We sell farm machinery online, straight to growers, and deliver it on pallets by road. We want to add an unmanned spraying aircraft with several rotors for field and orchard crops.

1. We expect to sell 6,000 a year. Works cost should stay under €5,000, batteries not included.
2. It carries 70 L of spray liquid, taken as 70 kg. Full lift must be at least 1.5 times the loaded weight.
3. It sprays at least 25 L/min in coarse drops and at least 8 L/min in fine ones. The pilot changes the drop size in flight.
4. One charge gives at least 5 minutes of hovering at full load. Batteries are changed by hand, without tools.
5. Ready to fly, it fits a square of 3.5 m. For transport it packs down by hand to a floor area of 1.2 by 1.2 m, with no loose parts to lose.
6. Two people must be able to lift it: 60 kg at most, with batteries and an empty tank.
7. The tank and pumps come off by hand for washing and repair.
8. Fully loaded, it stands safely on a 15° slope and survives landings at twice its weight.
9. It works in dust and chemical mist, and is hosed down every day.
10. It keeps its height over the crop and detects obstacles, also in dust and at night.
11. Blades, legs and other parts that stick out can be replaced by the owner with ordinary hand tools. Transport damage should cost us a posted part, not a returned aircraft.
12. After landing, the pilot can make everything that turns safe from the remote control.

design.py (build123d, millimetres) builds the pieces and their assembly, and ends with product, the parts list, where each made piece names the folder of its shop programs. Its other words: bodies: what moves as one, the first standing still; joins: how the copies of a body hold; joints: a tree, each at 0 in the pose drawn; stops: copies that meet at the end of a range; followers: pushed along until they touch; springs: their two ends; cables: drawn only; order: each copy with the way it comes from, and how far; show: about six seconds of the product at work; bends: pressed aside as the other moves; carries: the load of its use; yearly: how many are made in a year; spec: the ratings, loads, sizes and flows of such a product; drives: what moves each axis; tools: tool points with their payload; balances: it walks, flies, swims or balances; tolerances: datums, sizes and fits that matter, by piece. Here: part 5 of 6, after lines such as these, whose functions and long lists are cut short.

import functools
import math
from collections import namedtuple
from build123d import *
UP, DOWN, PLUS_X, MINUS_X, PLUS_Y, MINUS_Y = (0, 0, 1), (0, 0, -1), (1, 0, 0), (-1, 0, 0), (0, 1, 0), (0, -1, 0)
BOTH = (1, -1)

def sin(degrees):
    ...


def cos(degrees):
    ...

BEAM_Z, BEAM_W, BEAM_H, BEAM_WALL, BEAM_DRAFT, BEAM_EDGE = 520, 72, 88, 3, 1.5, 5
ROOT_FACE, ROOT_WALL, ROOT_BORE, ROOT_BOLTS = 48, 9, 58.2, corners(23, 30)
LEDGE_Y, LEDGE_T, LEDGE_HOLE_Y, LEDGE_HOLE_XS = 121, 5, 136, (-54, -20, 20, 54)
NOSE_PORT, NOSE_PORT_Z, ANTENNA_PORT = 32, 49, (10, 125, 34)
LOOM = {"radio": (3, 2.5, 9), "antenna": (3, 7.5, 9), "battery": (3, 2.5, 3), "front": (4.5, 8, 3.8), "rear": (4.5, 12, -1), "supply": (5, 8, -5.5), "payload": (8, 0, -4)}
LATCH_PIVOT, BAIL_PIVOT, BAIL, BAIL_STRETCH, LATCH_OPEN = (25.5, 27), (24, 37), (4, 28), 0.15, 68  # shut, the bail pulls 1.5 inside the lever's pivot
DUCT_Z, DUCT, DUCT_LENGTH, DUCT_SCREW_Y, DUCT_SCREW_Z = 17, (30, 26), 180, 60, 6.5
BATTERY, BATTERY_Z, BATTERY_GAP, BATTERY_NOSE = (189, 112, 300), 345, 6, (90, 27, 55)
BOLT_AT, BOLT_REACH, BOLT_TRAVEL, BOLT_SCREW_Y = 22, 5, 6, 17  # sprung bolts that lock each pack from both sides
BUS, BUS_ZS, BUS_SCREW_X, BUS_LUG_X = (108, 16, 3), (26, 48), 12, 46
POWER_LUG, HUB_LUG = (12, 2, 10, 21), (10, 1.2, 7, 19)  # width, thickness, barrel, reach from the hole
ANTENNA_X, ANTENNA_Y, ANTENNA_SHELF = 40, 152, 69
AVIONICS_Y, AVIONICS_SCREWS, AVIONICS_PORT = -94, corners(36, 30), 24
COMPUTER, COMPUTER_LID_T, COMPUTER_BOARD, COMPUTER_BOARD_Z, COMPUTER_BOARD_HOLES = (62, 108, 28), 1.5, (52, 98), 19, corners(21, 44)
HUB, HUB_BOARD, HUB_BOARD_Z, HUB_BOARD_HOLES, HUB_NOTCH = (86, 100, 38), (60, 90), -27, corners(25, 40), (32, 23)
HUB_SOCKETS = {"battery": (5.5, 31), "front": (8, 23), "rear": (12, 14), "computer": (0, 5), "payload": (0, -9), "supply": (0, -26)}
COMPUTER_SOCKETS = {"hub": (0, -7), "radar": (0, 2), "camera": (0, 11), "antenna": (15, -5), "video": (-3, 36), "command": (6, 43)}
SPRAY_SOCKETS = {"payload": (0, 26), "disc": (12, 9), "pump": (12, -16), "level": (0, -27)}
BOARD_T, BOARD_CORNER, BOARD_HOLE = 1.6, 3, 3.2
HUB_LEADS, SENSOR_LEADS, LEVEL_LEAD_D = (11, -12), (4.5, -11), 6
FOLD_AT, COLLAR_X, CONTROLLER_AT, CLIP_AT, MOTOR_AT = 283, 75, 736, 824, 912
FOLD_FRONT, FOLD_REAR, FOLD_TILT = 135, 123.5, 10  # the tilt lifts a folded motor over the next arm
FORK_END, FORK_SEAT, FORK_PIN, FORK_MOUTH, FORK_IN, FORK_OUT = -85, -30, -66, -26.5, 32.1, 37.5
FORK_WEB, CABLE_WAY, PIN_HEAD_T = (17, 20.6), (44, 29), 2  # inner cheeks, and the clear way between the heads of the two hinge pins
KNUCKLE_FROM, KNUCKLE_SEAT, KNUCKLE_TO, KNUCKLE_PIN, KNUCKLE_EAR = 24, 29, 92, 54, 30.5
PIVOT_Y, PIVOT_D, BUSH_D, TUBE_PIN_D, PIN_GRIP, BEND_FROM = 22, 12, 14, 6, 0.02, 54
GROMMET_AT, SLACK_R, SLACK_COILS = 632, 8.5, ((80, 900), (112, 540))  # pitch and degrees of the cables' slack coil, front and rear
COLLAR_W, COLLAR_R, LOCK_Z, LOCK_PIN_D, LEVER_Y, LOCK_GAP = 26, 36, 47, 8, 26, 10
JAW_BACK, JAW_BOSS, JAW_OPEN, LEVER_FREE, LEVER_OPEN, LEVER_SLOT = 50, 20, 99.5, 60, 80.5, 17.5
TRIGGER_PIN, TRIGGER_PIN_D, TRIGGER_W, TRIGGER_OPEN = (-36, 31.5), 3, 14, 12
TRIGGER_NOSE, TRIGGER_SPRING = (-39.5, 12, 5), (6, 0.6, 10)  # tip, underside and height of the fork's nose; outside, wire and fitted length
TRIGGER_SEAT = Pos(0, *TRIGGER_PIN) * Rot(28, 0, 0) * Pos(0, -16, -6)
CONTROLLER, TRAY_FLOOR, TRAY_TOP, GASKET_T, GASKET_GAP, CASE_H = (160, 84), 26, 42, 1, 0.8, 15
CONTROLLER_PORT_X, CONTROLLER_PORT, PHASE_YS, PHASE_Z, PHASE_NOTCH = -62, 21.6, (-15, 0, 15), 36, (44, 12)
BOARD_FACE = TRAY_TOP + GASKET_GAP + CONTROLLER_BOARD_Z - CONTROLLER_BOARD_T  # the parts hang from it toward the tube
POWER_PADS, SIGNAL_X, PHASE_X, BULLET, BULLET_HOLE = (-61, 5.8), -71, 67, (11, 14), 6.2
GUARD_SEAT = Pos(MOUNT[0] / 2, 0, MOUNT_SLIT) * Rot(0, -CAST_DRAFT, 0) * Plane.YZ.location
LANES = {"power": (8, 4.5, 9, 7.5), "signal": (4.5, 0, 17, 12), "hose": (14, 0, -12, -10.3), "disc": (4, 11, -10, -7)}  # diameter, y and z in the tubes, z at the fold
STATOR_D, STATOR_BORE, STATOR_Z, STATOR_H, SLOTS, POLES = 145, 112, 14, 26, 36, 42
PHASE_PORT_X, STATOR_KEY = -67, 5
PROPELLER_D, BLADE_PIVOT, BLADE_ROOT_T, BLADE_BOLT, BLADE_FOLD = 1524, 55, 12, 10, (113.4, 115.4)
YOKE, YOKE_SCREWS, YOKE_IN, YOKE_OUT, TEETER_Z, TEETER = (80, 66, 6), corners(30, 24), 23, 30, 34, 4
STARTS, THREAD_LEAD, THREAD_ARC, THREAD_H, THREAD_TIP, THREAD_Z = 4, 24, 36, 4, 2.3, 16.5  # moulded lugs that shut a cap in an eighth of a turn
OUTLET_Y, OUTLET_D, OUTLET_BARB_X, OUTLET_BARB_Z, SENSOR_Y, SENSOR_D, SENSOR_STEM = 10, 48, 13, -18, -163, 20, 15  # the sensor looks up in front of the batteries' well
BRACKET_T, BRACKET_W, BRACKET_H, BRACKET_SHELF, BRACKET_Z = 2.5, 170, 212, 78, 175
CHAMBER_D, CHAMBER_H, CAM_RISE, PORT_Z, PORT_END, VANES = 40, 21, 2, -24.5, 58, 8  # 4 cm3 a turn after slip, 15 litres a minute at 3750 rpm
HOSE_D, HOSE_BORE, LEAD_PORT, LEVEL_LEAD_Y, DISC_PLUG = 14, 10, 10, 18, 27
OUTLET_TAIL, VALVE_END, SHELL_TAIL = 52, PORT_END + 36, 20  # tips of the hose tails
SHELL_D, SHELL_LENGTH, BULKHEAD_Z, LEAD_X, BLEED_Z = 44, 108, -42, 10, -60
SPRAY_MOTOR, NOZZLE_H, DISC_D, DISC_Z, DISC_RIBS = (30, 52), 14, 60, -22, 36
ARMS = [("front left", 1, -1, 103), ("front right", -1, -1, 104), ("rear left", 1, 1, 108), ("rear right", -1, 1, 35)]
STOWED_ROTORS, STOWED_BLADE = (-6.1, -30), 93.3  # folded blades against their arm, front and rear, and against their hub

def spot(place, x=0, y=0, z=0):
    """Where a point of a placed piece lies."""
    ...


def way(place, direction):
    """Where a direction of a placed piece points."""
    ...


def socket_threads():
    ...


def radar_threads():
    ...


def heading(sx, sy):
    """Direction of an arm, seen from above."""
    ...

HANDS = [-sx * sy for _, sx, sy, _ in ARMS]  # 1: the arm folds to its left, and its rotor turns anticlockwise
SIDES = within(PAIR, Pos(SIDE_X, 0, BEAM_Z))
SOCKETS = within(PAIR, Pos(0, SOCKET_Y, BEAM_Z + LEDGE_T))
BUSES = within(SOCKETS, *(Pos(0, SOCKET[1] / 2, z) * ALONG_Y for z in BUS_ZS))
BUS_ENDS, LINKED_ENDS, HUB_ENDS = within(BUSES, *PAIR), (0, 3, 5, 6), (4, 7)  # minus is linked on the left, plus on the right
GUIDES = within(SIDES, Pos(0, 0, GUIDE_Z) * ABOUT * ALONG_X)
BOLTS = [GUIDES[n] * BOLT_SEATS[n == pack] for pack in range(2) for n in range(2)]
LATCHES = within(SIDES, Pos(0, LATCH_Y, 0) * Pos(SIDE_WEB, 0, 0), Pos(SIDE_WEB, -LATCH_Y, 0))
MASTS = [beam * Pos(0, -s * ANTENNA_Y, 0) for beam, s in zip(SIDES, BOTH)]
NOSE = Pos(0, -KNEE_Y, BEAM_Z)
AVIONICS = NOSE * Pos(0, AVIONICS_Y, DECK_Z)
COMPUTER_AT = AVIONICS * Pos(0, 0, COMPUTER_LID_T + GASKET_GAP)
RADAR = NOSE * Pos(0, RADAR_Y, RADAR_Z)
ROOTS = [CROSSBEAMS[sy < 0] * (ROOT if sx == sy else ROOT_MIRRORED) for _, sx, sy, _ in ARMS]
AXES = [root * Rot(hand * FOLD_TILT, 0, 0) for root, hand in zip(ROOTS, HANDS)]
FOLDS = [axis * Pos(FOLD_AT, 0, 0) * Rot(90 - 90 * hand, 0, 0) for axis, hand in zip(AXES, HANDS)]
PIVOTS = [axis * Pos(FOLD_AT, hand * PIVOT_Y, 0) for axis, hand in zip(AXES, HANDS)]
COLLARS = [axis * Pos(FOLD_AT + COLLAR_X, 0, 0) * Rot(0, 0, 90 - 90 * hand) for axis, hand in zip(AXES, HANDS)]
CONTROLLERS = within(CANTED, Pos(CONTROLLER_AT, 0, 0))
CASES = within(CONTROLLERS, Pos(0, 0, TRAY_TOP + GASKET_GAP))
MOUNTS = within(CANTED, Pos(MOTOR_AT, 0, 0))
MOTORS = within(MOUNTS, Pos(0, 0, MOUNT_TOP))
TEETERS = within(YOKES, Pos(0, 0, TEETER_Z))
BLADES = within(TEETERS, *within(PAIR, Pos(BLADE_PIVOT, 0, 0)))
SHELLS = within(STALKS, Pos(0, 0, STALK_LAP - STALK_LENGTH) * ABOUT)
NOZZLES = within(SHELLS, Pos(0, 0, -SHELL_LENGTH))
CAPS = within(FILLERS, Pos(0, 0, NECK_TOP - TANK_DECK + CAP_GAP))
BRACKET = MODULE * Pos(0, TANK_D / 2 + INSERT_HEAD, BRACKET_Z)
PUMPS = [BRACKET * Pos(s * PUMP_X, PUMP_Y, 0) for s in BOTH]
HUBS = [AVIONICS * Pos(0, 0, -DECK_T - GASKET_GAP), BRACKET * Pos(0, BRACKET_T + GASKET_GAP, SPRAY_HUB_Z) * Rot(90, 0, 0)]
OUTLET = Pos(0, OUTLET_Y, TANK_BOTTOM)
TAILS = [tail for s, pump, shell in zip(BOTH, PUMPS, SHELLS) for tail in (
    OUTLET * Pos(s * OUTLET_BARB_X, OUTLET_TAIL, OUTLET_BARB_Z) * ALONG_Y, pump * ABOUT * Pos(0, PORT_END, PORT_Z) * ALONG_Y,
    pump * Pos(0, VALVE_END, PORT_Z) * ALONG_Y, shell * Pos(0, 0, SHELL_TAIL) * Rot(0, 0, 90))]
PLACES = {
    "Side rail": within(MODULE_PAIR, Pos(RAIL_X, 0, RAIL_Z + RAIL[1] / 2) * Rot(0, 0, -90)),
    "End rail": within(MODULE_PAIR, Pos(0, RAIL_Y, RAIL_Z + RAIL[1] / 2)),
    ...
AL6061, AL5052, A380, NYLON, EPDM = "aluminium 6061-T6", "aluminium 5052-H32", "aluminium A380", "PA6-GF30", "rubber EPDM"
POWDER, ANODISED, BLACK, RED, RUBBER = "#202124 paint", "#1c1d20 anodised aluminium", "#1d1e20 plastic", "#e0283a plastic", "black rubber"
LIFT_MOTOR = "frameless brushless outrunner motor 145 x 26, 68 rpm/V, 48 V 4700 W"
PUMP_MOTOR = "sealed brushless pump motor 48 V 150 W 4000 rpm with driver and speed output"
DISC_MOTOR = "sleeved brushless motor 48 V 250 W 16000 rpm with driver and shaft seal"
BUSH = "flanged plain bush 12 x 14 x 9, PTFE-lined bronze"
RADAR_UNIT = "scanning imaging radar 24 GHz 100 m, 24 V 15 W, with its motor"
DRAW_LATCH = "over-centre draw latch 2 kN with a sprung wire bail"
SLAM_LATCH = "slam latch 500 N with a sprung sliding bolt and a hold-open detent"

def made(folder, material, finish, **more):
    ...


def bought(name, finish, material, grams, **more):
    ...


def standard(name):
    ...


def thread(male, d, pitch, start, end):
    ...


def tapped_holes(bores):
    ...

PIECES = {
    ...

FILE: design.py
    "Pump shaft": bought(PUMP_MOTOR, "stainless steel", "stainless steel 316", 26),
    "Pump body": made("pump_body", "PP-GF30", BLACK),
    "Lip seal": bought("rotary shaft lip seal 8 x 16 x 7 FKM", RUBBER, "rubber FKM", 2),
    "Impeller": made("impeller", "rubber NBR", RUBBER),
    "Impeller hub": made("impeller_hub", "sintered stainless steel", "stainless steel"),
    "Pump O-ring": {"bought": "ORING 44x2"},
    "Wear plate": made("wear_plate", "stainless steel 316", "stainless steel"),
    "Pump screw": standard("ISO4762 M4x45"),
    "Check valve": bought("check valve, 12 mm push-fit to 10 mm hose tail, opens at 0.2 bar", BLACK, "PP", 12),
    "Disc plug": bought("sealed keyed in-line cable connector, 4 poles, 60 V 15 A", BLACK, "PA6", 9),
    "Hose end": bought("spray hose 10 x 14", "white rubber", EPDM, 1.5),
    "Hose clamp": bought("stepless ear clamp 15.7 x 7", "stainless steel", "stainless steel 304", 2),
    "Hub box": made("hub_box", "PC-ABS V0", BLACK),
    "Hub board": made("hub_board", "FR4", "green"),
    "Spray board": made("spray_board", "FR4", "green"),
    "Hub board screw": standard("TAPPING 2.9x9.5"),
    "Hub screw": standard("TAPPING 4.2x19"),
    "Crossbeam": made("crossbeam", A380, POWDER),
    "Side beam": made("side_beam", "aluminium 6063-T6", ANODISED),
    "Beam screw": standard("ISO4762 M5x12"),
    "Beam dowel": standard("ISO2338 8x12"),
    "Latch nut": standard("CLINCH M5"),
    "Payload latch": bought(DRAW_LATCH, "stainless steel", "stainless steel 304", 36),
    "Latch lever": bought(DRAW_LATCH, "stainless steel", "stainless steel 304", 23),
    "Latch bail": bought(DRAW_LATCH, "stainless steel", "stainless steel 304", 16),
    "Latch screw": standard("ISO7380 M5x8"),
    "Cable duct": made("cable_duct", "PVC", BLACK),
    "Duct screw": standard("ISO7380 M4x10"),
    "Duct nut": standard("ISO10511 M4"),
    "Battery guide": made("battery_guide", NYLON, BLACK),
    "Guide screw": standard("TAPPING 4.2x13"),
    "Battery latch": bought(SLAM_LATCH, BLACK, NYLON, 8),
    "Battery bolt": bought(SLAM_LATCH, BLACK, NYLON, 4),
    "Battery latch screw": standard("ISO7380 M4x12"),
    "Battery latch nut": standard("ISO10511 M4"),
    "Battery cradle": made("battery_cradle", AL5052, "aluminium"),
    "Battery socket": bought("battery blade connector 60 V 250 A (500 A peak) with data pins and their lead", BLACK, "PBT-GF30 V0", 220, threads=tapped_holes(socket_threads())),
    "Socket screw": standard("ISO7380 M4x12"),
    "Bus bar": made("bus_bar", "copper", "tin"),
    "Arm lug": bought("crimp ring lug 16 mm2 M5", "tin", "copper", 8),
    "Link lug": bought("crimp ring lug 16 mm2 M5", "tin", "copper", 8),
    "Hub lug": bought("crimp ring lug 6 mm2 M5", "tin", "copper", 3.5),
    "Lug screw": standard("ISO4762 M5x14"),
    "Lug nut": standard("ISO7040 M5"),
    "Bus screw": standard("ISO7380 M5x10"),
    "Bus cover": made("bus_cover", "PA6-GF30 V0", BLACK),
    "Bus cover screw": standard("ISO7380 M3x25"),
    "Battery": bought("lithium battery pack 13S 48.75 V 20 Ah 250 A (500 A peak) with protection board, fuse, thermistor and switch", "#a9afb5 paint", AL6061, 6750),
    "Payload plug": bought("sealed keyed panel connector, 2 power and 3 signal poles, 60 V 50 A, with plug", BLACK, "PA6", 55, threads=[thread(True, NOSE_PORT, 1.5, (0, 0, 0), (0, 0, -9))]),
    "Plug nut": bought("lock nut M32x1.5 for a panel connector", "nickel", "brass C360", 10, threads=[thread(False, NOSE_PORT, 1.5, (0, 0, 0), (0, 0, 3.5))]),
    "Port grommet": bought("open grommet 29 x 32 x 3", RUBBER, EPDM, 2),
    "Deck grommet": bought("open grommet 21 x 24 x 4.5", RUBBER, EPDM, 1.5),
    "Camera grommet": bought("open grommet 6 x 12 x 3", RUBBER, EPDM, 0.7),
    "Antenna grommet": bought("open grommet 6 x 10 x 3", RUBBER, EPDM, 0.5),
    "Lead grommet": bought("open grommet 6 x 10 x 2.5", RUBBER, EPDM, 0.6),
    "Hub seal": made("hub_seal", EPDM, RUBBER),
    "Payload seal": made("payload_seal", EPDM, RUBBER),
    "Sensor seal": made("sensor_seal", EPDM, RUBBER),
    "Loom seal": made("loom_seal", EPDM, RUBBER),
    "Hub gasket": made("hub_gasket", EPDM, RUBBER),
    "Breather": bought("weldable ePTFE vent membrane 12 mm, IP67", "white plastic", "PTFE", 0.05),
    "Handle": made("handle", NYLON, BLACK),
    "Handle screw": standard("ISO4762 M5x14"),
    "Antenna bracket": made("antenna_bracket", AL5052, ANODISED),
    "Antenna screw": standard("ISO4762 M5x14"),
    "Antenna": bought("mast antenna with M12 stud and two coaxial leads: RTK, and radio 868 MHz / 2.4 GHz", BLACK, "ASA", 70, threads=[thread(True, 12, 1, (0, 0, 0), (0, 0, -12))]),
    "Antenna nut": standard("ISO4035 M12x1"),
    "Hood frame": made("hood_frame", A380, POWDER),
    "Hood frame screw": standard("ISO4762 M5x16"),
    "Computer lid": made("computer_lid", AL5052, "aluminium"),
    "Computer gasket": made("computer_gasket", EPDM, RUBBER),
    "Computer case": made("computer_case", A380, "#9a9da0 paint"),
    "Computer board": made("computer_board", "FR4", "green"),
    "Computer board screw": standard("ISO7380 M3x6"),
    "Hood": made("hood", "ASA", RED),
    "Grille": made("grille", "ASA", BLACK),
    "Hood screw": standard("TAPPING 2.9x16"),
    "Radar": bought(RADAR_UNIT, "#2b2d30 plastic", "PC", 420, threads=tapped_holes(radar_threads())),
    "Radar scanner": bought(RADAR_UNIT, "light grey plastic", "PC", 150),
    "Radar screw": standard("ISO4762 M4x14"),
    "Camera unit": bought("camera module 24 V 8 W: forward camera, downward camera and lamp, H.264 video over USB", BLACK, "PC", 170),
    "Camera screw": standard("ISO4762 M4x14"),
    "Arm socket": made("arm_socket", A380, POWDER),
    "Root bolt": standard("ISO4762 M6x16"),
    "Inner tube CCW": made("inner_tube_ccw", AL6061, ANODISED),
    "Inner tube CW": made("inner_tube_cw", AL6061, ANODISED),
    "Tube pin": standard("ISO2338 6x56"),
    "Hinge fork": made("hinge_fork", A380, POWDER),
    "Knuckle": made("knuckle", A380, POWDER),
    "Hinge bush": bought(BUSH, "bronze", "phosphor bronze", 4.5),
    "Hinge shim": bought("shim washer DIN 988 12 x 18 x 0.5", "stainless steel", "stainless steel 304", 0.5),
    "Hinge pin": made("hinge_pin", "stainless steel 304", "stainless steel"),
    "Hinge washer": bought("large washer ISO 7093 M6, A2", "stainless steel", "stainless steel 304", 3),
    "Hinge screw": standard("ISO7380 M6x12"),
    "Jaw": made("jaw", A380, POWDER),
    "Lock screw": standard("ISO4026 M8x25"),
    "Lock screw nut": standard("ISO4035 M8"),
    "Lock lever": made("lock_lever", A380, "#d8232e paint"),
    "Collar pin": standard("ISO2338 8x24"),
    "Lever pin": standard("ISO2338 8x24"),
    "Safety catch": made("safety_catch", NYLON, RED),
    "Catch pin": standard("ISO2338 3x14"),
    "Catch spring": made("catch_spring", "stainless steel 304", "stainless steel"),
    "Outer tube": made("outer_tube", AL6061, ANODISED),
    "Outer tube mirrored": made("outer_tube_mirrored", AL6061, ANODISED),
    "Arm grommet": made("arm_grommet", EPDM, RUBBER),
    "Controller tray": made("controller_tray", NYLON, BLACK),
    "Phase seal": made("phase_seal", EPDM, RUBBER),
    "Controller gasket": made("controller_gasket", EPDM, RUBBER),
    "Controller case": made("controller_case", A380, POWDER),
    "Thermal pad": bought("thermal gap pad 52 x 74 x 1.5, 5 W/mK", "grey rubber", "silicone", 17),
    "Controller board": made("controller_board", "FR4", "green"),
    "Battery plug": bought("shrouded 8 mm bullet connector, board pin and keyed plug, 170 A (300 A peak)", BLACK, "brass C360", 8),
    "Phase plug": bought("shrouded 8 mm bullet connector, board pin and keyed angled plug, 170 A (300 A peak)", BLACK, "brass C360", 9),
    "Controller board screw": standard("ISO7380 M3x8"),
    "Lamp lens": made("lamp_lens", "PC", "white plastic"),
    "Strap": made("strap", NYLON, BLACK),
    "Controller screw": standard("ISO4762 M4x60"),
    "Arm clip": made("arm_clip", NYLON, BLACK),
    "Clip lining": made("clip_lining", EPDM, RUBBER),
    "Clip screw": standard("TAPPING 4.2x22"),
    "Motor mount": made("motor_mount", A380, POWDER),
    "Mount cap": made("mount_cap", A380, POWDER),
    "Mount screw": standard("ISO4762 M5x35"),  # tightened to 3 N m
    "Mount side screw": standard("ISO7380 M5x16"),
    "Front end guard": made("end_guard", NYLON, RED),
    "Rear end guard": made("end_guard", NYLON, BLACK),
    "Guard screw": standard("ISO4762 M3x8"),
    "Skid": made("skid", NYLON, BLACK),
    "Hanger screw": standard("ISO4762 M5x12"),
    "Motor base": made("motor_base", A380, POWDER),
    "Motor screw": standard("ISO4762 M6x16"),
    "Stator": bought(LIFT_MOTOR, "copper", "electrical steel M270-35A", 1150),
    "Motor bearing outer": {"bought": "BEARING 6003"},
    "Motor bearing inner": {"bought": "BEARING 6003"},
    "Bearing spacer": made("bearing_spacer", AL6061, "aluminium"),
    "Bearing cover": made("bearing_cover", A380, POWDER),
    "Cooling cover": made("cooling_cover", NYLON, BLACK),
    "Cover screw": standard("ISO7380 M3x8"),
    "Motor shaft": made("motor_shaft", "stainless steel 420", "stainless steel"),
    "Circlip": bought("circlip DIN 471 17 x 1", "blackened steel", "spring steel", 1, flexible=True),
    "Motor bell": made("motor_bell", A380, POWDER),
    "Magnet ring": bought(LIFT_MOTOR, "blackened steel", "mild steel S235", 640),
    "Yoke": made("yoke", AL6061, ANODISED),
    "Yoke screw": standard("ISO4762 M6x16"),
    "Teeter buffer": made("teeter_buffer", EPDM, RUBBER),
    "Teeter bolt": standard("ISO4762 M8x70"),
    "Teeter nut": standard("ISO7040 M8"),
    "Teeter sleeve": made("teeter_sleeve", "stainless steel 303", "stainless steel"),
    "Teeter bush": bought(BUSH, "bronze", "phosphor bronze", 4.5),
    "Teeter block": made("teeter_block", AL6061, ANODISED),
    "Clamp plate": made("clamp_plate", AL6061, ANODISED),
    "Clamp bolt": standard("ISO4762 M6x45"),
    "Clamp nut": standard("ISO7040 M6"),
    "Blade bolt": standard("ISO4762 M10x45"),
    "Blade nut": standard("ISO7040 M10"),
    "Friction washer": bought("PTFE friction washer 14 x 38 x 1", "white plastic", "PTFE", 2),
    "Blade sleeve": made("blade_sleeve", "stainless steel 303", "stainless steel"),
    "Blade bush": bought("plain bush ISO 3547 14 x 16 x 12, PTFE-lined bronze", "bronze", "phosphor bronze", 4.5),
    "Blade CCW": made("blade_ccw", NYLON, "#55575a plastic"),
    "Blade CW": made("blade_cw", NYLON, "#55575a plastic"),
    "Stalk": made("stalk", NYLON, BLACK),
    "Atomiser shell": made("atomiser_shell", "PP-GF30", BLACK),
    "Bleed valve": bought("push-in bleed valve 6 mm with thumb wheel", BLACK, "PP", 2),
    "Atomiser screw": standard("TAPPING 2.9x9.5"),
    "Lead O-ring": {"bought": "ORING 6x1.5"},
    "Spray motor": bought(DISC_MOTOR, "stainless steel", "stainless steel 316", 150),
    "Spray shaft": bought(DISC_MOTOR, "stainless steel", "stainless steel 316", 15, threads=[thread(True, 4, 0.7, (0, 0, DISC_Z + 0.5), (0, 0, DISC_Z - 7))]),
    "Nozzle": made("nozzle", "PP-GF30", BLACK),
    "Nozzle O-ring": {"bought": "ORING 38x1.5"},
    "Nozzle screw": standard("TAPPING 2.9x9.5"),
    "Spray disc": made("spray_disc", "acetal (POM)", BLACK),
    "Disc nut": standard("ISO10511 M4"),
}

# ---------------------------------------------------------------- bodies, joins and joints


def every(*names):
    return [f"{name}-{n + 1}" for name in names for n in range(len(PLACES[name]))]


def share(k, of, *names):
    """The copies that belong to the k-th of so many like units."""
    return [copy for name in names for count in [len(PLACES[name]) // of] for copy in every(name)[k * count:(k + 1) * count]]


def one(k, name):
    return f"{name}-{k + 1}"


def handed(k, name):
    return share(k // 2, 2, f"{name} {'CCW' if HANDS[k] > 0 else 'CW'}")


def outer_tube(k):
    return one(k // 2, "Outer tube" if HANDS[k] > 0 else "Outer tube mirrored")


def hinge(name, on, place, axis, **more):
    return {"name": name, "type": "hinge", "on": on, "moves": name, "at": spot(place), "axis": way(place, axis), **more}


def slide(name, place, axis, travel, **more):
    return {**hinge(name, "frame", place, axis, range=[0, travel], **more), "type": "slide"}


def stop(joint, angle, *between):
    return {"joint": joint, "at": angle, "between": between}


def folding(k):
    """What is done before an arm folds: catch pulled, lever up, jaw down, blades laid together beside the arm."""
    name, sx, sy, blades = ARMS[k]
    turn = (heading(sx, sy) + 90 + sx * STOWED_ROTORS[k // 2] - blades + 180) % 360 - 180
    return {f"{name} catch": TRIGGER_OPEN, f"{name} lever": LEVER_FREE, f"{name} jaw": JAW_OPEN, f"{name} rotor": HANDS[k] * turn, f"{name} blade 1": STOWED_BLADE, f"{name} blade 2": -STOWED_BLADE}


BODIES = {"frame": every("Crossbeam"), "scanner": every("Radar scanner")}
JOINTS = [hinge("scanner", "frame", RADAR, PLUS_X)]
DRIVES = [{"joint": "scanner", "by": every("Radar", "Radar scanner"), "rated": 0.05, "peak": 0.1, "speed": 3600}]
STOPS, SPRINGS, FOLLOWERS = [], [], []
JOINS = [*([a, b, "weld"] for a in every("Side rail") for b in every("End rail")),  # TIG, all round
         *([one(k // 2, "Side rail"), one(k, "Latch hook"), "weld"] for k in range(4)),
         *([one(k % 2, "Side rail"), one(k, "Leg socket"), "weld"] for k in range(4)),
         *([one(k, "Leg gusset"), part, "weld"] for k in range(4) for part in (one(k, "Leg socket"), one(1 - k // 2, "End rail"))),
         *([*share(k, 2, "Locating pin", "Side rail"), "press"] for k in range(2)),
         *([insert, "Tank-1", "crimp"] for insert in every("Tank insert")),
         *([fitting, "Tank-1", "weld"] for fitting in every("Tank outlet", "Filler neck")),  # spin-welded
         ["Well drain-1", "Tank-1", "weld"],  # with hot gas, at both ends
         ["Sensor bush-1", "Tank-1", "snap"], ["Level sensor-1", "Sensor bush-1", "snap"],
         ["Grille-1", "Hood-1", "glue"], ["Port grommet-1", "Crossbeam-2", "snap"], ["Lead grommet-1", "Pump bracket-1", "snap"],
         ["Deck grommet-1", "Hood frame-1", "snap"], ["Camera grommet-1", "Hood frame-1", "snap"],
         *([*share(k, 2, "Breather", "Hub box"), "weld"] for k in range(2)),  # with a hot ring
         *([dowel, one(place.position.Y < 0, "Crossbeam"), "press"] for dowel, place in zip(every("Beam dowel"), PLACES["Beam dowel"])),
         *([*share(k, 2, "Antenna grommet", "Side beam"), "snap"] for k in range(2)),
         *([nut, one(k, "Side beam"), "press"] for k in range(2) for nut in share(k, 2, "Latch nut")),
         *([*share(n, len(TAILS), "Hose clamp", "Hose end"), "crimp"] for n in range(len(TAILS)))]

for k, name in enumerate(("rear pack", "front pack")):
    bolts = {f"{name} {hand} bolt": n for n, hand in enumerate(("left", "right"), 2 * k)}
    for bolt, n in bolts.items():
        unit = share(n, 4, "Battery bolt", "Battery latch")
        BODIES[bolt] = unit[:1]
        JOINTS.append(slide(bolt, BOLTS[n], MINUS_X, BOLT_TRAVEL, holds_by=unit))
        STOPS += [stop(bolt, at, *unit) for at in (0, BOLT_TRAVEL)]
    BODIES[name] = share(k, 2, "Battery")
    JOINTS.append(slide(name, PLACES["Battery"][k], UP, BATTERY[2], after=dict.fromkeys(bolts, BOLT_TRAVEL), comes_out=True, holds_by=[one(2 * k, "Battery bolt"), one(k, "Battery")]))
    STOPS.append(stop(name, 0, one(k, "Battery"), "Battery cradle-1"))

for k in range(4):  # with these open and the hoses and plugs parted the platform lifts off its module; here the two are one body
    lever, bail = f"latch {k + 1} lever", f"latch {k + 1} bail"
    BODIES[lever], BODIES[bail] = share(k, 4, "Latch lever"), share(k, 4, "Latch bail")
    JOINTS += [hinge(lever, "frame", LATCHES[k] * Pos(LATCH_PIVOT[0], 0, LATCH_PIVOT[1]), PLUS_Y, range=[0, LATCH_OPEN], holds_by=share(k, 4, "Latch lever", "Payload latch")),
               hinge(bail, lever, LATCHES[k] * Pos(BAIL_PIVOT[0], 0, BAIL_PIVOT[1]), MINUS_Y, range=[0, LATCH_OPEN])]
    STOPS.append(stop(lever, 0, *share(k, 4, "Latch lever", "Payload latch")))
    FOLLOWERS.append({"joint": bail, "between": share(k, 4, "Latch bail", "Latch hook"), "pushed": True})

for k, (name, *_) in enumerate(ARMS):
    arm, jaw, lever, catch, rotor, teeter = (f"{name} {part}" for part in ("arm", "jaw", "lever", "catch", "rotor", "teeter"))
    inner, outer, fork = handed(k, "Inner tube")[0], outer_tube(k), one(k, "Hinge fork")
    BODIES[arm] = [*share(k, 4, "Knuckle", "Hinge bush", "Hinge shim", "Arm grommet", "Controller tray", "Phase seal", "Battery plug", "Phase plug", "Controller gasket", "Controller case", "Thermal pad", "Controller board",
                          "Controller board screw", "Lamp lens", "Strap", "Controller screw", "Arm clip", "Clip lining", "Clip screw", "Motor mount", "Mount cap", "Mount screw", "Mount side screw", "Guard screw",
                          "Hanger screw", "Motor base", "Motor screw", "Stator", "Motor bearing outer", "Bearing spacer", "Bearing cover", "Cooling cover", "Cover screw"),
                   outer, share(k, 4, "Tube pin")[2],
                   *(share(k, 2, "Front end guard", "Skid") if k < 2 else share(k - 2, 2, "Rear end guard", "Stalk", "Atomiser shell", "Bleed valve", "Atomiser screw", "Spray motor", "Lead O-ring", "Nozzle", "Nozzle O-ring", "Nozzle screw")),
                   *(share(4 * k - 5, len(TAILS), "Hose end", "Hose clamp") if k >= 2 else ())]
    BODIES[jaw] = share(k, 4, "Jaw", "Lock screw", "Lock screw nut")
    BODIES[lever] = share(k, 4, "Lock lever", "Lever pin", "Catch pin", "Catch spring")
    BODIES[catch] = share(k, 4, "Safety catch")
    BODIES[rotor] = share(k, 4, "Motor shaft", "Circlip", "Motor bearing inner", "Motor bell", "Magnet ring", "Yoke", "Yoke screw", "Teeter buffer", "Teeter bolt", "Teeter nut", "Teeter sleeve")
    BODIES[teeter] = share(k, 4, "Teeter block", "Teeter bush", "Clamp plate", "Clamp bolt", "Clamp nut", "Blade bolt", "Blade nut", "Friction washer", "Blade sleeve")
    before = folding(k) if k < 2 else {**folding(k - 2), f"{ARMS[k - 2][0]} arm": FOLD_FRONT, **folding(k)}
    JOINTS += [hinge(jaw, "frame", COLLARS[k] * Pos(0, 0, -LOCK_Z), MINUS_X, range=[0, JAW_OPEN], after={catch: TRIGGER_OPEN, lever: LEVER_FREE}, holds_by=[one(k, "Lock lever"), share(k, 4, "Collar pin")[0]]),
               hinge(lever, jaw, COLLARS[k] * Pos(0, LEVER_Y, LOCK_Z), MINUS_X, range=[0, LEVER_OPEN], after={catch: TRIGGER_OPEN}, holds_by=[one(k, "Safety catch"), fork]),
               hinge(catch, lever, COLLARS[k] * Pos(0, *TRIGGER_PIN), MINUS_X, range=[0, TRIGGER_OPEN]),
               hinge(arm, "frame", PIVOTS[k], (0, 0, HANDS[k]), range=[0, FOLD_FRONT if k < 2 else FOLD_REAR], after=before, holds_by=share(k, 4, "Lock screw", "Knuckle")),
               hinge(rotor, arm, MOTORS[k], (0, 0, HANDS[k])),
               hinge(teeter, rotor, TEETERS[k], PLUS_Y, range=[-TEETER, TEETER], holds_by=[share(k, 4, "Teeter buffer")[0], share(k, 4, "Clamp plate")[1]])]
    swing = [s * angle for s, angle in zip((-1, 1), BLADE_FOLD[::HANDS[k]])]
    STOPS += [stop(jaw, JAW_OPEN, one(k, "Jaw"), fork), stop(lever, LEVER_OPEN, *share(k, 4, "Lock lever", "Jaw")), stop(arm, 0, one(k, "Knuckle"), fork),
              stop(jaw, 0, *share(k, 4, "Lock screw", "Knuckle")), *(stop(catch, angle, *share(k, 4, "Safety catch", "Lock lever")) for angle in (0, TRIGGER_OPEN)),
              stop(arm, FOLD_FRONT, one(k, "Knuckle"), fork) if k < 2 else stop(arm, FOLD_REAR, one(k, "Clip lining"), outer_tube(k - 2))]
    SPRINGS.append({"copy": one(k, "Catch spring"), "from": [catch, spot(COLLARS[k] * TRIGGER_SEAT)], "to": [lever, spot(COLLARS[k] * TRIGGER_SEAT, z=TRIGGER_SPRING[2])]})
    for n, blade in enumerate(handed(k, "Blade")):
        BODIES[f"{name} blade {n + 1}"] = [blade, one(2 * k + n, "Blade bush")]
        JOINS.append([one(2 * k + n, "Blade bush"), blade, "press"])
        JOINTS.append(hinge(f"{name} blade {n + 1}", teeter, BLADES[2 * k + n], UP, range=swing, holds_by=[share(2 * k + n, 8, "Friction washer")[0], blade]))
    DRIVES.append({"joint": rotor, "by": share(k, 4, "Stator", "Magnet ring"), "rated": 24, "peak": 40, "speed": 12300})  # direct; rated at 1850 rpm, peak at 2050
    JOINS += [[inner, one(k, "Arm socket"), "glue"], [inner, fork, "glue"], [outer, one(k, "Knuckle"), "glue"],
              *([pin, sleeve, "press"] for pin, sleeve in zip(share(k, 4, "Tube pin"), share(k, 4, "Arm socket", "Hinge fork", "Knuckle"))),
              *([pin, fork, "press"] for pin in share(k, 4, "Collar pin", "Hinge pin")), [*share(k, 4, "Lever pin", "Lock lever"), "press"], [*share(k, 4, "Catch pin", "Lock lever"), "press"],
              *([plug, one(k, "Controller board"), "solder"] for plug in share(k, 4, "Battery plug", "Phase plug")),
              [*share(k, 4, "Clip lining", "Arm clip"), "glue"], [one(k, "Arm grommet"), outer, "press"],
              *([bush, one(k, "Knuckle"), "press"] for bush in share(k, 4, "Hinge bush")),
              *([part, outer, "clamp"] for part in share(k, 4, "Motor mount", "Mount cap", "Controller tray", "Arm clip", "Strap")),
              [*share(k, 4, "Lamp lens", "Controller case"), "glue"], [*share(k, 4, "Stator", "Motor base"), "press"],
              [*share(k, 4, "Magnet ring", "Motor bell"), "glue"], [*share(k, 4, "Motor shaft", "Motor bell"), "press"],
              *([race, one(k, "Motor base"), "press"] for race in share(k, 4, "Motor bearing outer")),  # M7 and k5 seats, drawn at their nominal sizes
              *([race, one(k, "Motor shaft"), "press"] for race in share(k, 4, "Motor bearing inner")),
              *([bush, one(k, "Teeter block"), "press"] for bush in share(k, 4, "Teeter bush")),
              *([buffer, one(k, "Yoke"), "press"] for buffer in share(k, 4, "Teeter buffer"))]

for k, name in enumerate(("left", "right")):
    BODIES[f"{name} pump"] = share(k, 2, "Pump shaft", "Impeller", "Impeller hub")
    BODIES[f"{name} disc"] = share(k, 2, "Spray shaft", "Spray disc", "Disc nut")
    BODIES[f"{name} cap"] = share(k, 2, "Filler cap", "Cap seal", "Vent valve", "Vent knob")
    JOINTS += [hinge(f"{name} pump", "frame", PUMPS[k], UP), hinge(f"{name} disc", f"rear {name} arm", NOZZLES[k], UP),
               {**hinge(f"{name} cap", "frame", CAPS[k], UP), "type": "screw", "pitch": THREAD_LEAD, "range": [0, 240], "comes_out": True}]
    DRIVES += [{"joint": f"{name} pump", "by": share(k, 2, "Pump motor", "Pump shaft"), "rated": 0.35, "peak": 0.8, "speed": 24000},
               {"joint": f"{name} disc", "by": share(k, 2, "Spray motor", "Spray shaft"), "rated": 0.15, "peak": 0.3, "speed": 96000}]
    JOINS += [[*share(k, 2, "Lip seal", "Pump body"), "press"], [*share(k, 2, "Impeller", "Impeller hub"), "press"], [*share(k, 2, "Impeller", "Pump shaft"), "press"],
              [*share(k, 2, "Check valve", "Pump body"), "snap"],  # released by hand when the platform is lifted off
              *([end, tail, "press"] for end, tail in zip(share(k, 2, "Hose end"), ["Tank outlet-1", *share(k, 2, "Pump body", "Check valve", "Atomiser shell")])),
              [*share(k, 2, "Spray motor", "Atomiser shell"), "press"],  # its lead tube only keys it; the ribs of shell and nozzle shut it in
              [*share(k, 2, "Bleed valve", "Atomiser shell"), "snap"], [*share(k, 2, "Vent valve", "Filler cap"), "snap"],
              [*share(k, 2, "Vent knob", "Filler cap"), "weld"],  # ultrasonic
              [*share(k, 2, "Cap seal", "Filler cap"), "press"], [*share(k, 2, "Strainer", "Filler neck"), "rests"], [*share(k, 2, "Tank saddle", "Crossbar"), "snap"]]

# ---------------------------------------------------------------- order of assembly


def put(copies, direction=UP, travel=40):
    """Steps that bring copies in from a direction in their own coordinates; those that come the same way share a step."""
    steps = {}
    for copy in [copies] if isinstance(copies, str) else copies:
        name, _, number = copy.rpartition("-")
        comes = tuple(round(v, 6) + 0.0 for v in way(PLACES[name][int(number) - 1], direction))
        steps.setdefault((name, comes), {"put": [], "from": comes, "travel": travel})["put"].append(copy)
    return list(steps.values())


def along(copy, *moves):
    """A way in of several straight moves (direction in the copy's coordinates, length), from its place outward."""
    name, _, number = copy.rpartition("-")
    return {"put": [copy], "path": [[length * v for v in way(PLACES[name][int(number) - 1], direction)] for direction, length in moves]}


def together(copies, direction=UP, travel=40):
    """The parts of one bought unit go in as one."""
    return [{**put(copies[0], direction, travel)[0], "put": copies}]


def group(name, steps, place, direction, travel, **more):
    return [{"group": name, "steps": steps}, {"put": [f"@{name}"], "from": way(place, direction), "travel": travel, **more}]


def aside(name, direction, travel):
    """Catches that stand open while something passes them."""
    return {copy: [travel * v for v in way(place, direction)] for copy, place in zip(every(name), PLACES[name])}


def hub_steps(k, board, *seals):
    return group(f"hub {k + 1}", put([*share(k, 2, "Hub box", "Breather"), board, *share(k, 2, "Hub board screw"), *every(*seals), one(k, "Hub gasket")]), HUBS[k], DOWN, 60)


def hose_steps(*tails):
    return [step for n in tails for step in put(share(n, len(TAILS), "Hose end", "Hose clamp"), UP, 20)]


def module_steps():
    world = Location()
    steps = [*put(every("Side rail"), PLUS_Y), *put(every("End rail"), PLUS_Y), *put(every("Latch hook", "Leg socket", "Leg gusset"), PLUS_X), *put(every("Locating pin"))]
    pumps = [*put(every("Pump bracket", "Lead grommet")), *hub_steps(1, "Spray board-1", "Hub seal", "Payload seal"), *put(share(1, 2, "Hub screw"))]
    for k in range(2):
        pumps += [*together(share(k, 2, "Pump motor", "Pump shaft"), UP, 34),
                  *group(f"pump {k + 1}", put(share(k, 2, "Pump body", "Lip seal")), PUMPS[k], DOWN, 40),
                  *group(f"impeller {k + 1}", put(share(k, 2, "Impeller", "Impeller hub"), DOWN), PUMPS[k], DOWN, 40),
                  *put(share(k, 2, "Pump O-ring", "Wear plate"), DOWN), *put(share(k, 2, "Pump screw", "Check valve"), UP, 50)]
    tank = [*put("Tank-1"), *put(every("Well drain", "Tank outlet"), DOWN, 180), *put(every("Filler neck", "Tank insert")), *put(every("Sensor bush", "Level sensor"), DOWN),
            *group("pumps", pumps, world, PLUS_Y, 60), *put(share(1, 2, "Tank screw")), *hose_steps(0, 1, 2, 4, 5, 6)]
    steps += [*group("tank", tank, world, DOWN, 150), *put(share(0, 2, "Tank screw"))]
    steps += [*put(every("Leg"), PLUS_X, 90), *put(every("Foot"), DOWN, 60)]
    for k in range(2):
        steps += group(f"brace {k + 1}", put(share(k, 2, "Crossbar", "Tank saddle")), world, DOWN, 80)
    return [*steps, *put(every("Tee left"), PLUS_Y, 20), *put(every("Tee right"), MINUS_Y, 20), *put(every("Gear screw"), UP, 50), *put(every("Gear nut"), UP, 12)]


def bus_steps(n):
    behind = [copy for name, ends in (("Link lug", LINKED_ENDS), ("Hub lug", HUB_ENDS)) for copy, end in zip(every(name), ends) if end // 2 == n]
    return group(f"bus {n + 1}", put([*share(n, 4, "Bus bar", "Arm lug"), *behind, *share(n, 4, "Lug screw", "Lug nut")]), BUSES[n], UP, 30)


def frame_steps():
    steps = put("Crossbeam-1")
    for k in range(2):
        guide = put(one(k, "Battery guide"))
        for n in (k, k + 2):
            guide += [*together(share(n, 4, "Battery latch", "Battery bolt")), *put(share(n, 4, "Battery latch screw")),
                      *(along(nut, (UP, 12), ((-s, 0, 0), 40)) for nut, s in zip(share(n, 4, "Battery latch nut"), BOTH))]
        latches = [step for n in (2 * k, 2 * k + 1) for step in together(share(n, 4, "Payload latch", "Latch lever", "Latch bail"), PLUS_X)]
        beam = [*put(share(k, 2, "Side beam", "Latch nut")), *group(f"guide {k + 1}", guide, GUIDES[k], UP, 40), *put(share(k, 2, "Guide screw")),
                *latches, *put(share(k, 2, "Latch screw")), *put(one(k, "Cable duct"), MINUS_X), *put(share(k, 2, "Duct screw", "Duct nut"))]
        steps += group(f"side {k + 1}", beam, SIDES[k], PLUS_X, 80)
    steps += [*put("Crossbeam-2", PLUS_Y, 80), *put(every("Beam screw", "Beam dowel")), *put(every("Antenna bracket"), PLUS_X), *put(every("Antenna screw")),
              *put(every("Antenna", "Antenna nut"), UP, 20), *put("Battery cradle-1", DOWN)]
    for k in range(2):
        socket = [*put(one(k, "Battery socket")), *bus_steps(2 * k), *bus_steps(2 * k + 1), *put(share(k, 2, "Bus screw", "Bus cover", "Bus cover screw"))]
        steps += group(f"socket {k + 1}", socket, SOCKETS[k], UP, 100)
    return [*steps, *put(every("Socket screw", "Payload plug")), *put(every("Plug nut", "Port grommet", "Antenna grommet"), UP, 12)]


def motor_steps(k):
    """The shaft is pressed into the upper bearing while a sleeve in the open bore backs its inner ring; the lower bearing then goes in under a ram that bears on both its rings."""
    bearings = list(zip(share(k, 4, "Motor bearing outer"), share(k, 4, "Motor bearing inner")))
    rotor = [*put(one(k, "Motor bell")), *put(one(k, "Motor shaft"), UP, 70), *put(one(k, "Magnet ring"), DOWN)]
    return [*put(one(k, "Motor base")), *together(list(bearings[1]), DOWN, 50), *put(one(k, "Stator")), *group(f"rotor {k + 1}", rotor, MOTORS[k], UP, 60),
            *put(one(k, "Bearing spacer"), DOWN), *together(list(bearings[0]), DOWN), *put(one(k, "Cooling cover"), DOWN),
            *put(one(k, "Circlip"), DOWN, 10), *put(one(k, "Bearing cover"), DOWN), *put(share(k, 4, "Cover screw")),
            *put(one(k, "Motor mount"), DOWN), *put(share(k, 4, "Motor screw"), UP, 60)]

def arm_steps(k):
    pins, collar_pins = share(k, 4, "Tube pin"), share(k, 4, "Collar pin")
    controller = [*put(share(k, 4, "Controller case", "Lamp lens")), *put(one(k, "Thermal pad"), DOWN),
                  *group(f"power stage {k + 1}", put(share(k, 4, "Controller board", "Battery plug", "Phase plug")), CASES[k], DOWN, 30), *put(share(k, 4, "Controller board screw"))]
    outer = [*put(share(k, 4, "Knuckle", "Hinge bush", "Hinge shim")), *put(outer_tube(k), PLUS_X, 80), *put(one(k, "Arm grommet"), UP, 350), *put(pins[2], UP, 70),
             *put(share(k, 4, "Controller tray", "Phase seal", "Controller gasket")), *group(f"controller {k + 1}", controller, CASES[k], UP, 30),
             *put(one(k, "Arm clip")), *put(one(k, "Clip lining"), PLUS_Y), *put(share(k, 4, "Strap"), DOWN), *put(share(k, 4, "Controller screw", "Clip screw"), UP, 60),
             *group(f"motor {k + 1}", motor_steps(k), MOTORS[k], UP, 60), *put(share(k, 4, "Mount side screw", "Mount cap", "Mount screw")),
             *put(one(k % 2, "Front end guard" if k < 2 else "Rear end guard"), way(GUARD_SEAT.inverse(), PLUS_X)),
             *put(one(k % 2, "Skid" if k < 2 else "Stalk"), DOWN), *put(share(k, 4, "Guard screw", "Hanger screw"))]
    if k >= 2:
        atomiser = [*put(share(k - 2, 2, "Atomiser shell", "Bleed valve")), *put(one(k - 2, "Lead O-ring"), DOWN, 80), *together(share(k - 2, 2, "Spray motor", "Spray shaft"), DOWN, 80),
                    *put(share(k - 2, 2, "Nozzle O-ring", "Nozzle"), DOWN), *put(share(k - 2, 2, "Nozzle screw")), *put(one(k - 2, "Spray disc"), DOWN), *put(one(k - 2, "Disc nut")), *hose_steps(4 * k - 5)]
        outer += [*group(f"atomiser {k - 1}", atomiser, SHELLS[k - 2], DOWN, 50), *put(share(k - 2, 2, "Atomiser screw"))]
    jaw = put(share(k, 4, "Jaw", "Lock screw", "Lock screw nut"))
    lever = [*put(one(k, "Lock lever")), *put(one(k, "Catch spring"), DOWN), *put(one(k, "Safety catch"), way(TRIGGER_SEAT, DOWN)), *put(one(k, "Catch pin"))]
    hinge_pins = [along(pin, (UP, FORK_OUT - FORK_WEB[0] + 2), ((0, -s * HANDS[k], 0), 50)) for pin, s in zip(share(k, 4, "Hinge pin"), BOTH)]
    steps = [*put(one(k, "Arm socket")), *put([*handed(k, "Inner tube"), one(k, "Hinge fork")], PLUS_X, 70), *put(pins[:2], UP, 70),
             *group(f"outer arm {k + 1}", outer, FOLDS[k], PLUS_Y, 90), *hinge_pins, *put(share(k, 4, "Hinge washer", "Hinge screw")),
             *group(f"jaw {k + 1}", jaw, COLLARS[k], PLUS_Y, 80), {"group": f"lever {k + 1}", "steps": lever},
             {**along(one(k, "Lock lever"), (MINUS_Y, 5), (UP, 70)), "put": [f"@lever {k + 1}"]}, *put([*collar_pins, one(k, "Lever pin")], (0, 0, HANDS[k]), 30)]
    bolts = [along(bolt, (UP, 27), ((0, math.copysign(1, z), 0), 70)) for bolt, (_, z) in zip(share(k, 4, "Root bolt"), ROOT_BOLTS)]
    return [*group(f"arm {k + 1}", steps, ROOTS[k], PLUS_X, 60), *bolts]


def nose_steps():
    computer = put(every("Computer case", "Computer board", "Computer board screw"))
    sensors = [*together(every("Radar", "Radar scanner")), *put("Camera unit-1", MINUS_X), *put(every("Camera screw"), UP, 50)]
    return [*put(every("Hood frame", "Hood frame screw"), UP, 90), *group("sensors", sensors, NOSE, MINUS_Y, 60), *put(every("Radar screw", "Computer lid", "Computer gasket")), *put(every("Deck grommet", "Camera grommet"), UP, 12),
            *group("computer", computer, NOSE, UP, 50), *hub_steps(0, "Hub board-1", "Loom seal", "Sensor seal"), *put(share(0, 2, "Hub screw")),
            *group("hood", [*put("Hood-1"), *put("Grille-1", DOWN, 60)], NOSE, UP, 80), *put(every("Hood screw", "Handle", "Handle screw"), UP, 100)]


def propeller_steps(k):
    plates, washers = share(k, 4, "Clamp plate"), share(k, 4, "Friction washer")
    blades = [step for n, blade in enumerate(handed(k, "Blade"), 2 * k) for step in group(f"blade {n + 1}", put([blade, one(n, "Blade bush")]), BLADES[n], UP, 40)]
    clamp = [*put(share(k, 4, "Teeter block", "Teeter bush", "Teeter sleeve"), UP, 50), *put(plates[1]), *put(share(k, 4, "Blade sleeve")),
             *put(washers[1::2], DOWN), *blades, *put(washers[::2]), *put(plates[0]),
             *put(share(k, 4, "Clamp bolt", "Blade bolt", "Clamp nut", "Blade nut"), UP, 50)]
    return [*put(share(k, 4, "Yoke", "Yoke screw", "Teeter buffer")), *group(f"propeller {k + 1}", clamp, TEETERS[k], UP, 70), *put(share(k, 4, "Teeter bolt", "Teeter nut"), UP, 80)]


def cap_steps(k):
    cap = [*put(one(k, "Filler cap")), *put(share(k, 2, "Cap seal", "Vent valve"), DOWN), *put(one(k, "Vent knob"))]
    return [*put(one(k, "Strainer"), UP, 100), *group(f"cap {k + 1}", cap, CAPS[k], UP, THREAD_LEAD, lead=THREAD_LEAD, at=spot(CAPS[k]))]


PLATFORM = [*frame_steps(), *(step for k in range(4) for step in arm_steps(k)), *nose_steps()]
ORDER = [*PLATFORM, *group("module", [*module_steps(), *cap_steps(0), *cap_steps(1)], Location(), DOWN, 340, aside=aside("Latch bail", PLUS_X, 8)), *put(every("Disc plug"), PLUS_Y),
         *(step for k in range(4) for step in propeller_steps(k)), *({**step, "aside": aside("Battery bolt", MINUS_X, BOLT_TRAVEL)} for step in put(every("Battery"), UP, 360))]

# ---------------------------------------------------------------- cables and hoses


def via(body, place, *points):
    """Points (x, y, z, direction) of a cable, given in a placed piece's coordinates."""
    return [[body, spot(place, x, y, z), way(place, direction)] for x, y, z, direction in points]


def cable(d, colour, *stretches):
    return {"d": d, "finish": f"{colour} rubber", "through": [point for stretch in stretches for point in stretch]}


def fixed(*points):
    return via("frame", Location(), *points)


def down_arm(k, lane, end, s=1):
    """Along one lane of the tubes and between the two hinge pins, where it folds on a radius of 50 with next to no change of length; then in a loose coil."""
    d, y, z, low = LANES[lane]
    y, rise = s * y, max(0, abs(low) + (d - CABLE_WAY[1]) / 2) / 22
    (pitch, wound), bundled = SLACK_COILS[k // 2], z - math.copysign(TUBE_PIN_D, z)
    start, swing = (FOLD_AT + KNUCKLE_PIN + GROMMET_AT - pitch * wound / 360) / 2, 2 * math.pi * SLACK_R / pitch
    coil = [(start + pitch * a / 360, y + SLACK_R * cos(a), bundled + SLACK_R * sin(a), (1, -swing * sin(a), swing * cos(a))) for a in range(0, wound + 1, 90)]
    return [*via("frame", AXES[k], (10, y, z, PLUS_X), (FOLD_AT - BEND_FROM, y, low, (1, 0, rise))),
            *via(f"{ARMS[k][0]} arm", AXES[k], (FOLD_AT + BEND_FROM, y, low, (1, 0, -rise)), *coil, (GROMMET_AT, y, z, PLUS_X), (end, y, z, PLUS_X))]


def through_loom(lead, sx):
    """Straight back through the cable hub's seal and the port in the front crossbeam."""
    _, x, z = LOOM[lead]
    return via("frame", NOSE, *((sx * x, y, NOSE_PORT_Z + z, PLUS_Y) for y in (AVIONICS_Y + HUB[1] / 2 - 5, 4 - BEAM_W / 2)))


def from_hub(socket, sx, plug=8):
    """Up from a socket of the cable hub and into the loom."""
    u, v = HUB_SOCKETS[socket]
    return [*via("frame", HUBS[0], (sx * (u or 3), v, HUB_BOARD_Z + BOARD_T + plug, (0, 1, 0.3))), *through_loom(socket, sx)]


def from_spray_hub(socket, sx, s, plug=8):
    """Out through the seal at one end of the spray hub."""
    (u, v), (x, z) = SPRAY_SOCKETS[socket], HUB_LEADS
    return via("frame", HUBS[1], (sx * u, v, HUB_BOARD_Z + BOARD_T + plug, (0, s, 0.1)), *((sx * x, s * (HUB[1] / 2 + y), z, (0, s, 0)) for y in (-6, 4)))


def at_computer(socket, sx=1, heading=UP):
    """A socket of the flight computer, whose board lies face down."""
    x, y = COMPUTER_SOCKETS[socket]
    return via("frame", COMPUTER_AT, (sx * x, -y, COMPUTER_BOARD_Z - BOARD_T - 4, heading))


def to_mast(k, lead, z):
    """From the loom through the crossbeam's window and the side beam to an antenna's stud."""
    sx = BOTH[k]
    return [*through_loom(lead, sx), *fixed((sx * 30, -205, 583 + z, (sx, 0.5, 0)), (sx * 84, -172, 579 + z, (sx * 0.8, 1, 0)), (sx * 125, -125, 554 + z, (sx, 0, 0)), (sx * 145, -125, 554 + z, (sx, 0, 0))),
            *via("frame", MASTS[k], (ANTENNA_X - z, 0, ANTENNA_SHELF - 12, UP))]


def into_nose(sx):
    """In through the cable hub's front seal, and up through the port in the deck."""
    x, z = SENSOR_LEADS
    return [*via("frame", HUBS[0], (sx * x, -HUB[1] / 2 - 3, z, PLUS_Y), (sx * x, -22, z, PLUS_Y)), *via("frame", AVIONICS, (sx * 3, -5, 0, (0, 0.3, 1)))]


def through_duct(sx, x, z):
    """Out of the front crossbeam's window, along a side duct, and in at the rear one's."""
    return fixed((sx * 92, -170, 549, (sx * 0.6, 1, -0.2)), (sx * x, -DUCT_LENGTH / 2, z, PLUS_Y), (sx * x, DUCT_LENGTH / 2, z, PLUS_Y))


CABLES, LUG_TIP = [], BUS_LUG_X + POWER_LUG[3]
for k, (name, sx, sy, _) in enumerate(ARMS):
    arm, port = f"{name} arm", CONTROLLER_AT + CONTROLLER_PORT_X
    for colour, height, s in zip(("black", "red"), BUS_ZS, BOTH):
        z = BEAM_Z + LEDGE_T + height
        CABLES.append(cable(8, colour, fixed((sx * LUG_TIP, sy * 154, z, (sx, 0, 0)), (sx * 97, sy * 177, (z + 570) / 2, (sx * 0.4, sy, 0))), down_arm(k, "power", port - 24, s),
                            via(arm, CONTROLLERS[k], (POWER_PADS[0], s * POWER_PADS[1], BOARD_FACE - BULLET[1], UP))))
    signal = [*from_hub("front", sx), *fixed((sx * 45, -205, 578, (sx, 0, 0)))] if sy < 0 else [
        *from_hub("rear", sx), *fixed((sx * 45, -203, 562, (sx, 0.6, -0.2))), *through_duct(sx, 109, 540), *fixed((sx * 96, 170, 560, (0, 1, 0.4)))]
    CABLES.append(cable(4.5, "black", signal, down_arm(k, "signal", port - 36), via(arm, CONTROLLERS[k], (CONTROLLER_PORT_X - 19, 0, 14, PLUS_X), (CONTROLLER_PORT_X - 5, 0, TRAY_FLOOR + 2, UP), (SIGNAL_X, 0, BOARD_FACE, UP))))
    for y in PHASE_YS:
        CABLES.append(cable(8, "black", via(arm, CONTROLLERS[k], (PHASE_X + BULLET[0] / 2 + 2, y, PHASE_Z, PLUS_X), (CONTROLLER[0] / 2 + 3, y, PHASE_Z, PLUS_X), (CONTROLLER[0] / 2 + 19, 0.9 * y, PHASE_Z - 1.5, PLUS_X)),
                            via(arm, MOTORS[k], (PHASE_PORT_X + 2, 0.6 * y, STATOR_Z - 4.5, UP))))

for k, sx in enumerate(BOTH):
    arm = f"{ARMS[k + 2][0]} arm"
    CABLES += [
        cable(HOSE_D, "white", via("frame", OUTLET, (sx * OUTLET_BARB_X, OUTLET_TAIL, OUTLET_BARB_Z, PLUS_Y)), via("frame", PUMPS[k], (0, -PORT_END, PORT_Z, PLUS_Y))),
        cable(HOSE_D, "white", via("frame", PUMPS[k], (0, VALVE_END, PORT_Z, PLUS_Y), (0, VALVE_END + 46, PORT_Z + 48, UP)),
              fixed((sx * 30, 228, 505, (0, -0.55, 1)), (sx * 78, 196, 550, (sx, -0.05, 0.1))), down_arm(k + 2, "hose", CLIP_AT - 20),
              via(arm, MOUNTS[k + 2], (-44, 0, 4, PLUS_X), (0, 0, -40, DOWN)), via(arm, SHELLS[k], (0, 0, SHELL_TAIL, DOWN))),
        cable(4, "black", from_spray_hub("disc", sx, 1), via("frame", PLACES["Disc plug"][k], (0, 0, -DISC_PLUG, UP), (0, 0, DISC_PLUG, UP)),
              fixed((sx * 56, 222, 505, (sx * 0.4, 0, 1)), (sx * 92, 216, 547, (sx, 0, 0.3))), down_arm(k + 2, "disc", MOTOR_AT - 70, sx),
              via(arm, MOUNTS[k + 2], (-30, sx * 11, -2, PLUS_X), (-4, sx * 8, -24, DOWN)), via(arm, SHELLS[k], (LEAD_X, 0, SHELL_TAIL, DOWN), (LEAD_X, 0, BULKHEAD_Z + 4, DOWN))),
        cable(4, "black", from_spray_hub("pump", sx, -1),
              via("frame", BRACKET, (sx * 16, 27, 87, (sx * 0.6, 1, 0)), (sx * 33, 40, 86, (sx, 0.3, 0))),
              via("frame", PUMPS[k], (0, 0, BRACKET_T + 68, DOWN))),
        cable(3, "black", at_computer("antenna", sx, (-sx, -0.6, -0.5)), via("frame", AVIONICS, (sx * 7.5, 3, -1, DOWN)), to_mast(k, "antenna", -1.5)),
        cable(3, "black", at_computer(("command", "video")[k], heading=(sx * 0.4, 1, -0.4)), via("frame", AVIONICS, (sx * 8.5, -1, -1, (0, 0.5, -1))), to_mast(k, "radio", 1.5)),
        cable(8, ("black", "red")[k], fixed((sx * LUG_TIP, -141, BEAM_Z + LEDGE_T + BUS_ZS[k], (sx, 0, -0.2)), (sx * 122, -DUCT_LENGTH / 2, 531, PLUS_Y), (sx * 122, DUCT_LENGTH / 2, 531, PLUS_Y),
                                            (sx * LUG_TIP, 141, BEAM_Z + LEDGE_T + BUS_ZS[k], (-sx, 0, 0.2)))),
        cable(5, ("red", "black")[k], from_hub("supply", sx, 15),
              fixed((sx * 40, -205, 562, (sx, 0.6, 0)), (sx * 84, -170, 562, (sx * 0.4, 1, 0)), (sx * 73, -142.5, BEAM_Z + LEDGE_T + BUS_ZS[1 - k], (-sx, 0, 0)),
                    (sx * (BUS_LUG_X + HUB_LUG[3]), -142.5, BEAM_Z + LEDGE_T + BUS_ZS[1 - k], (-sx, 0, 0))))]
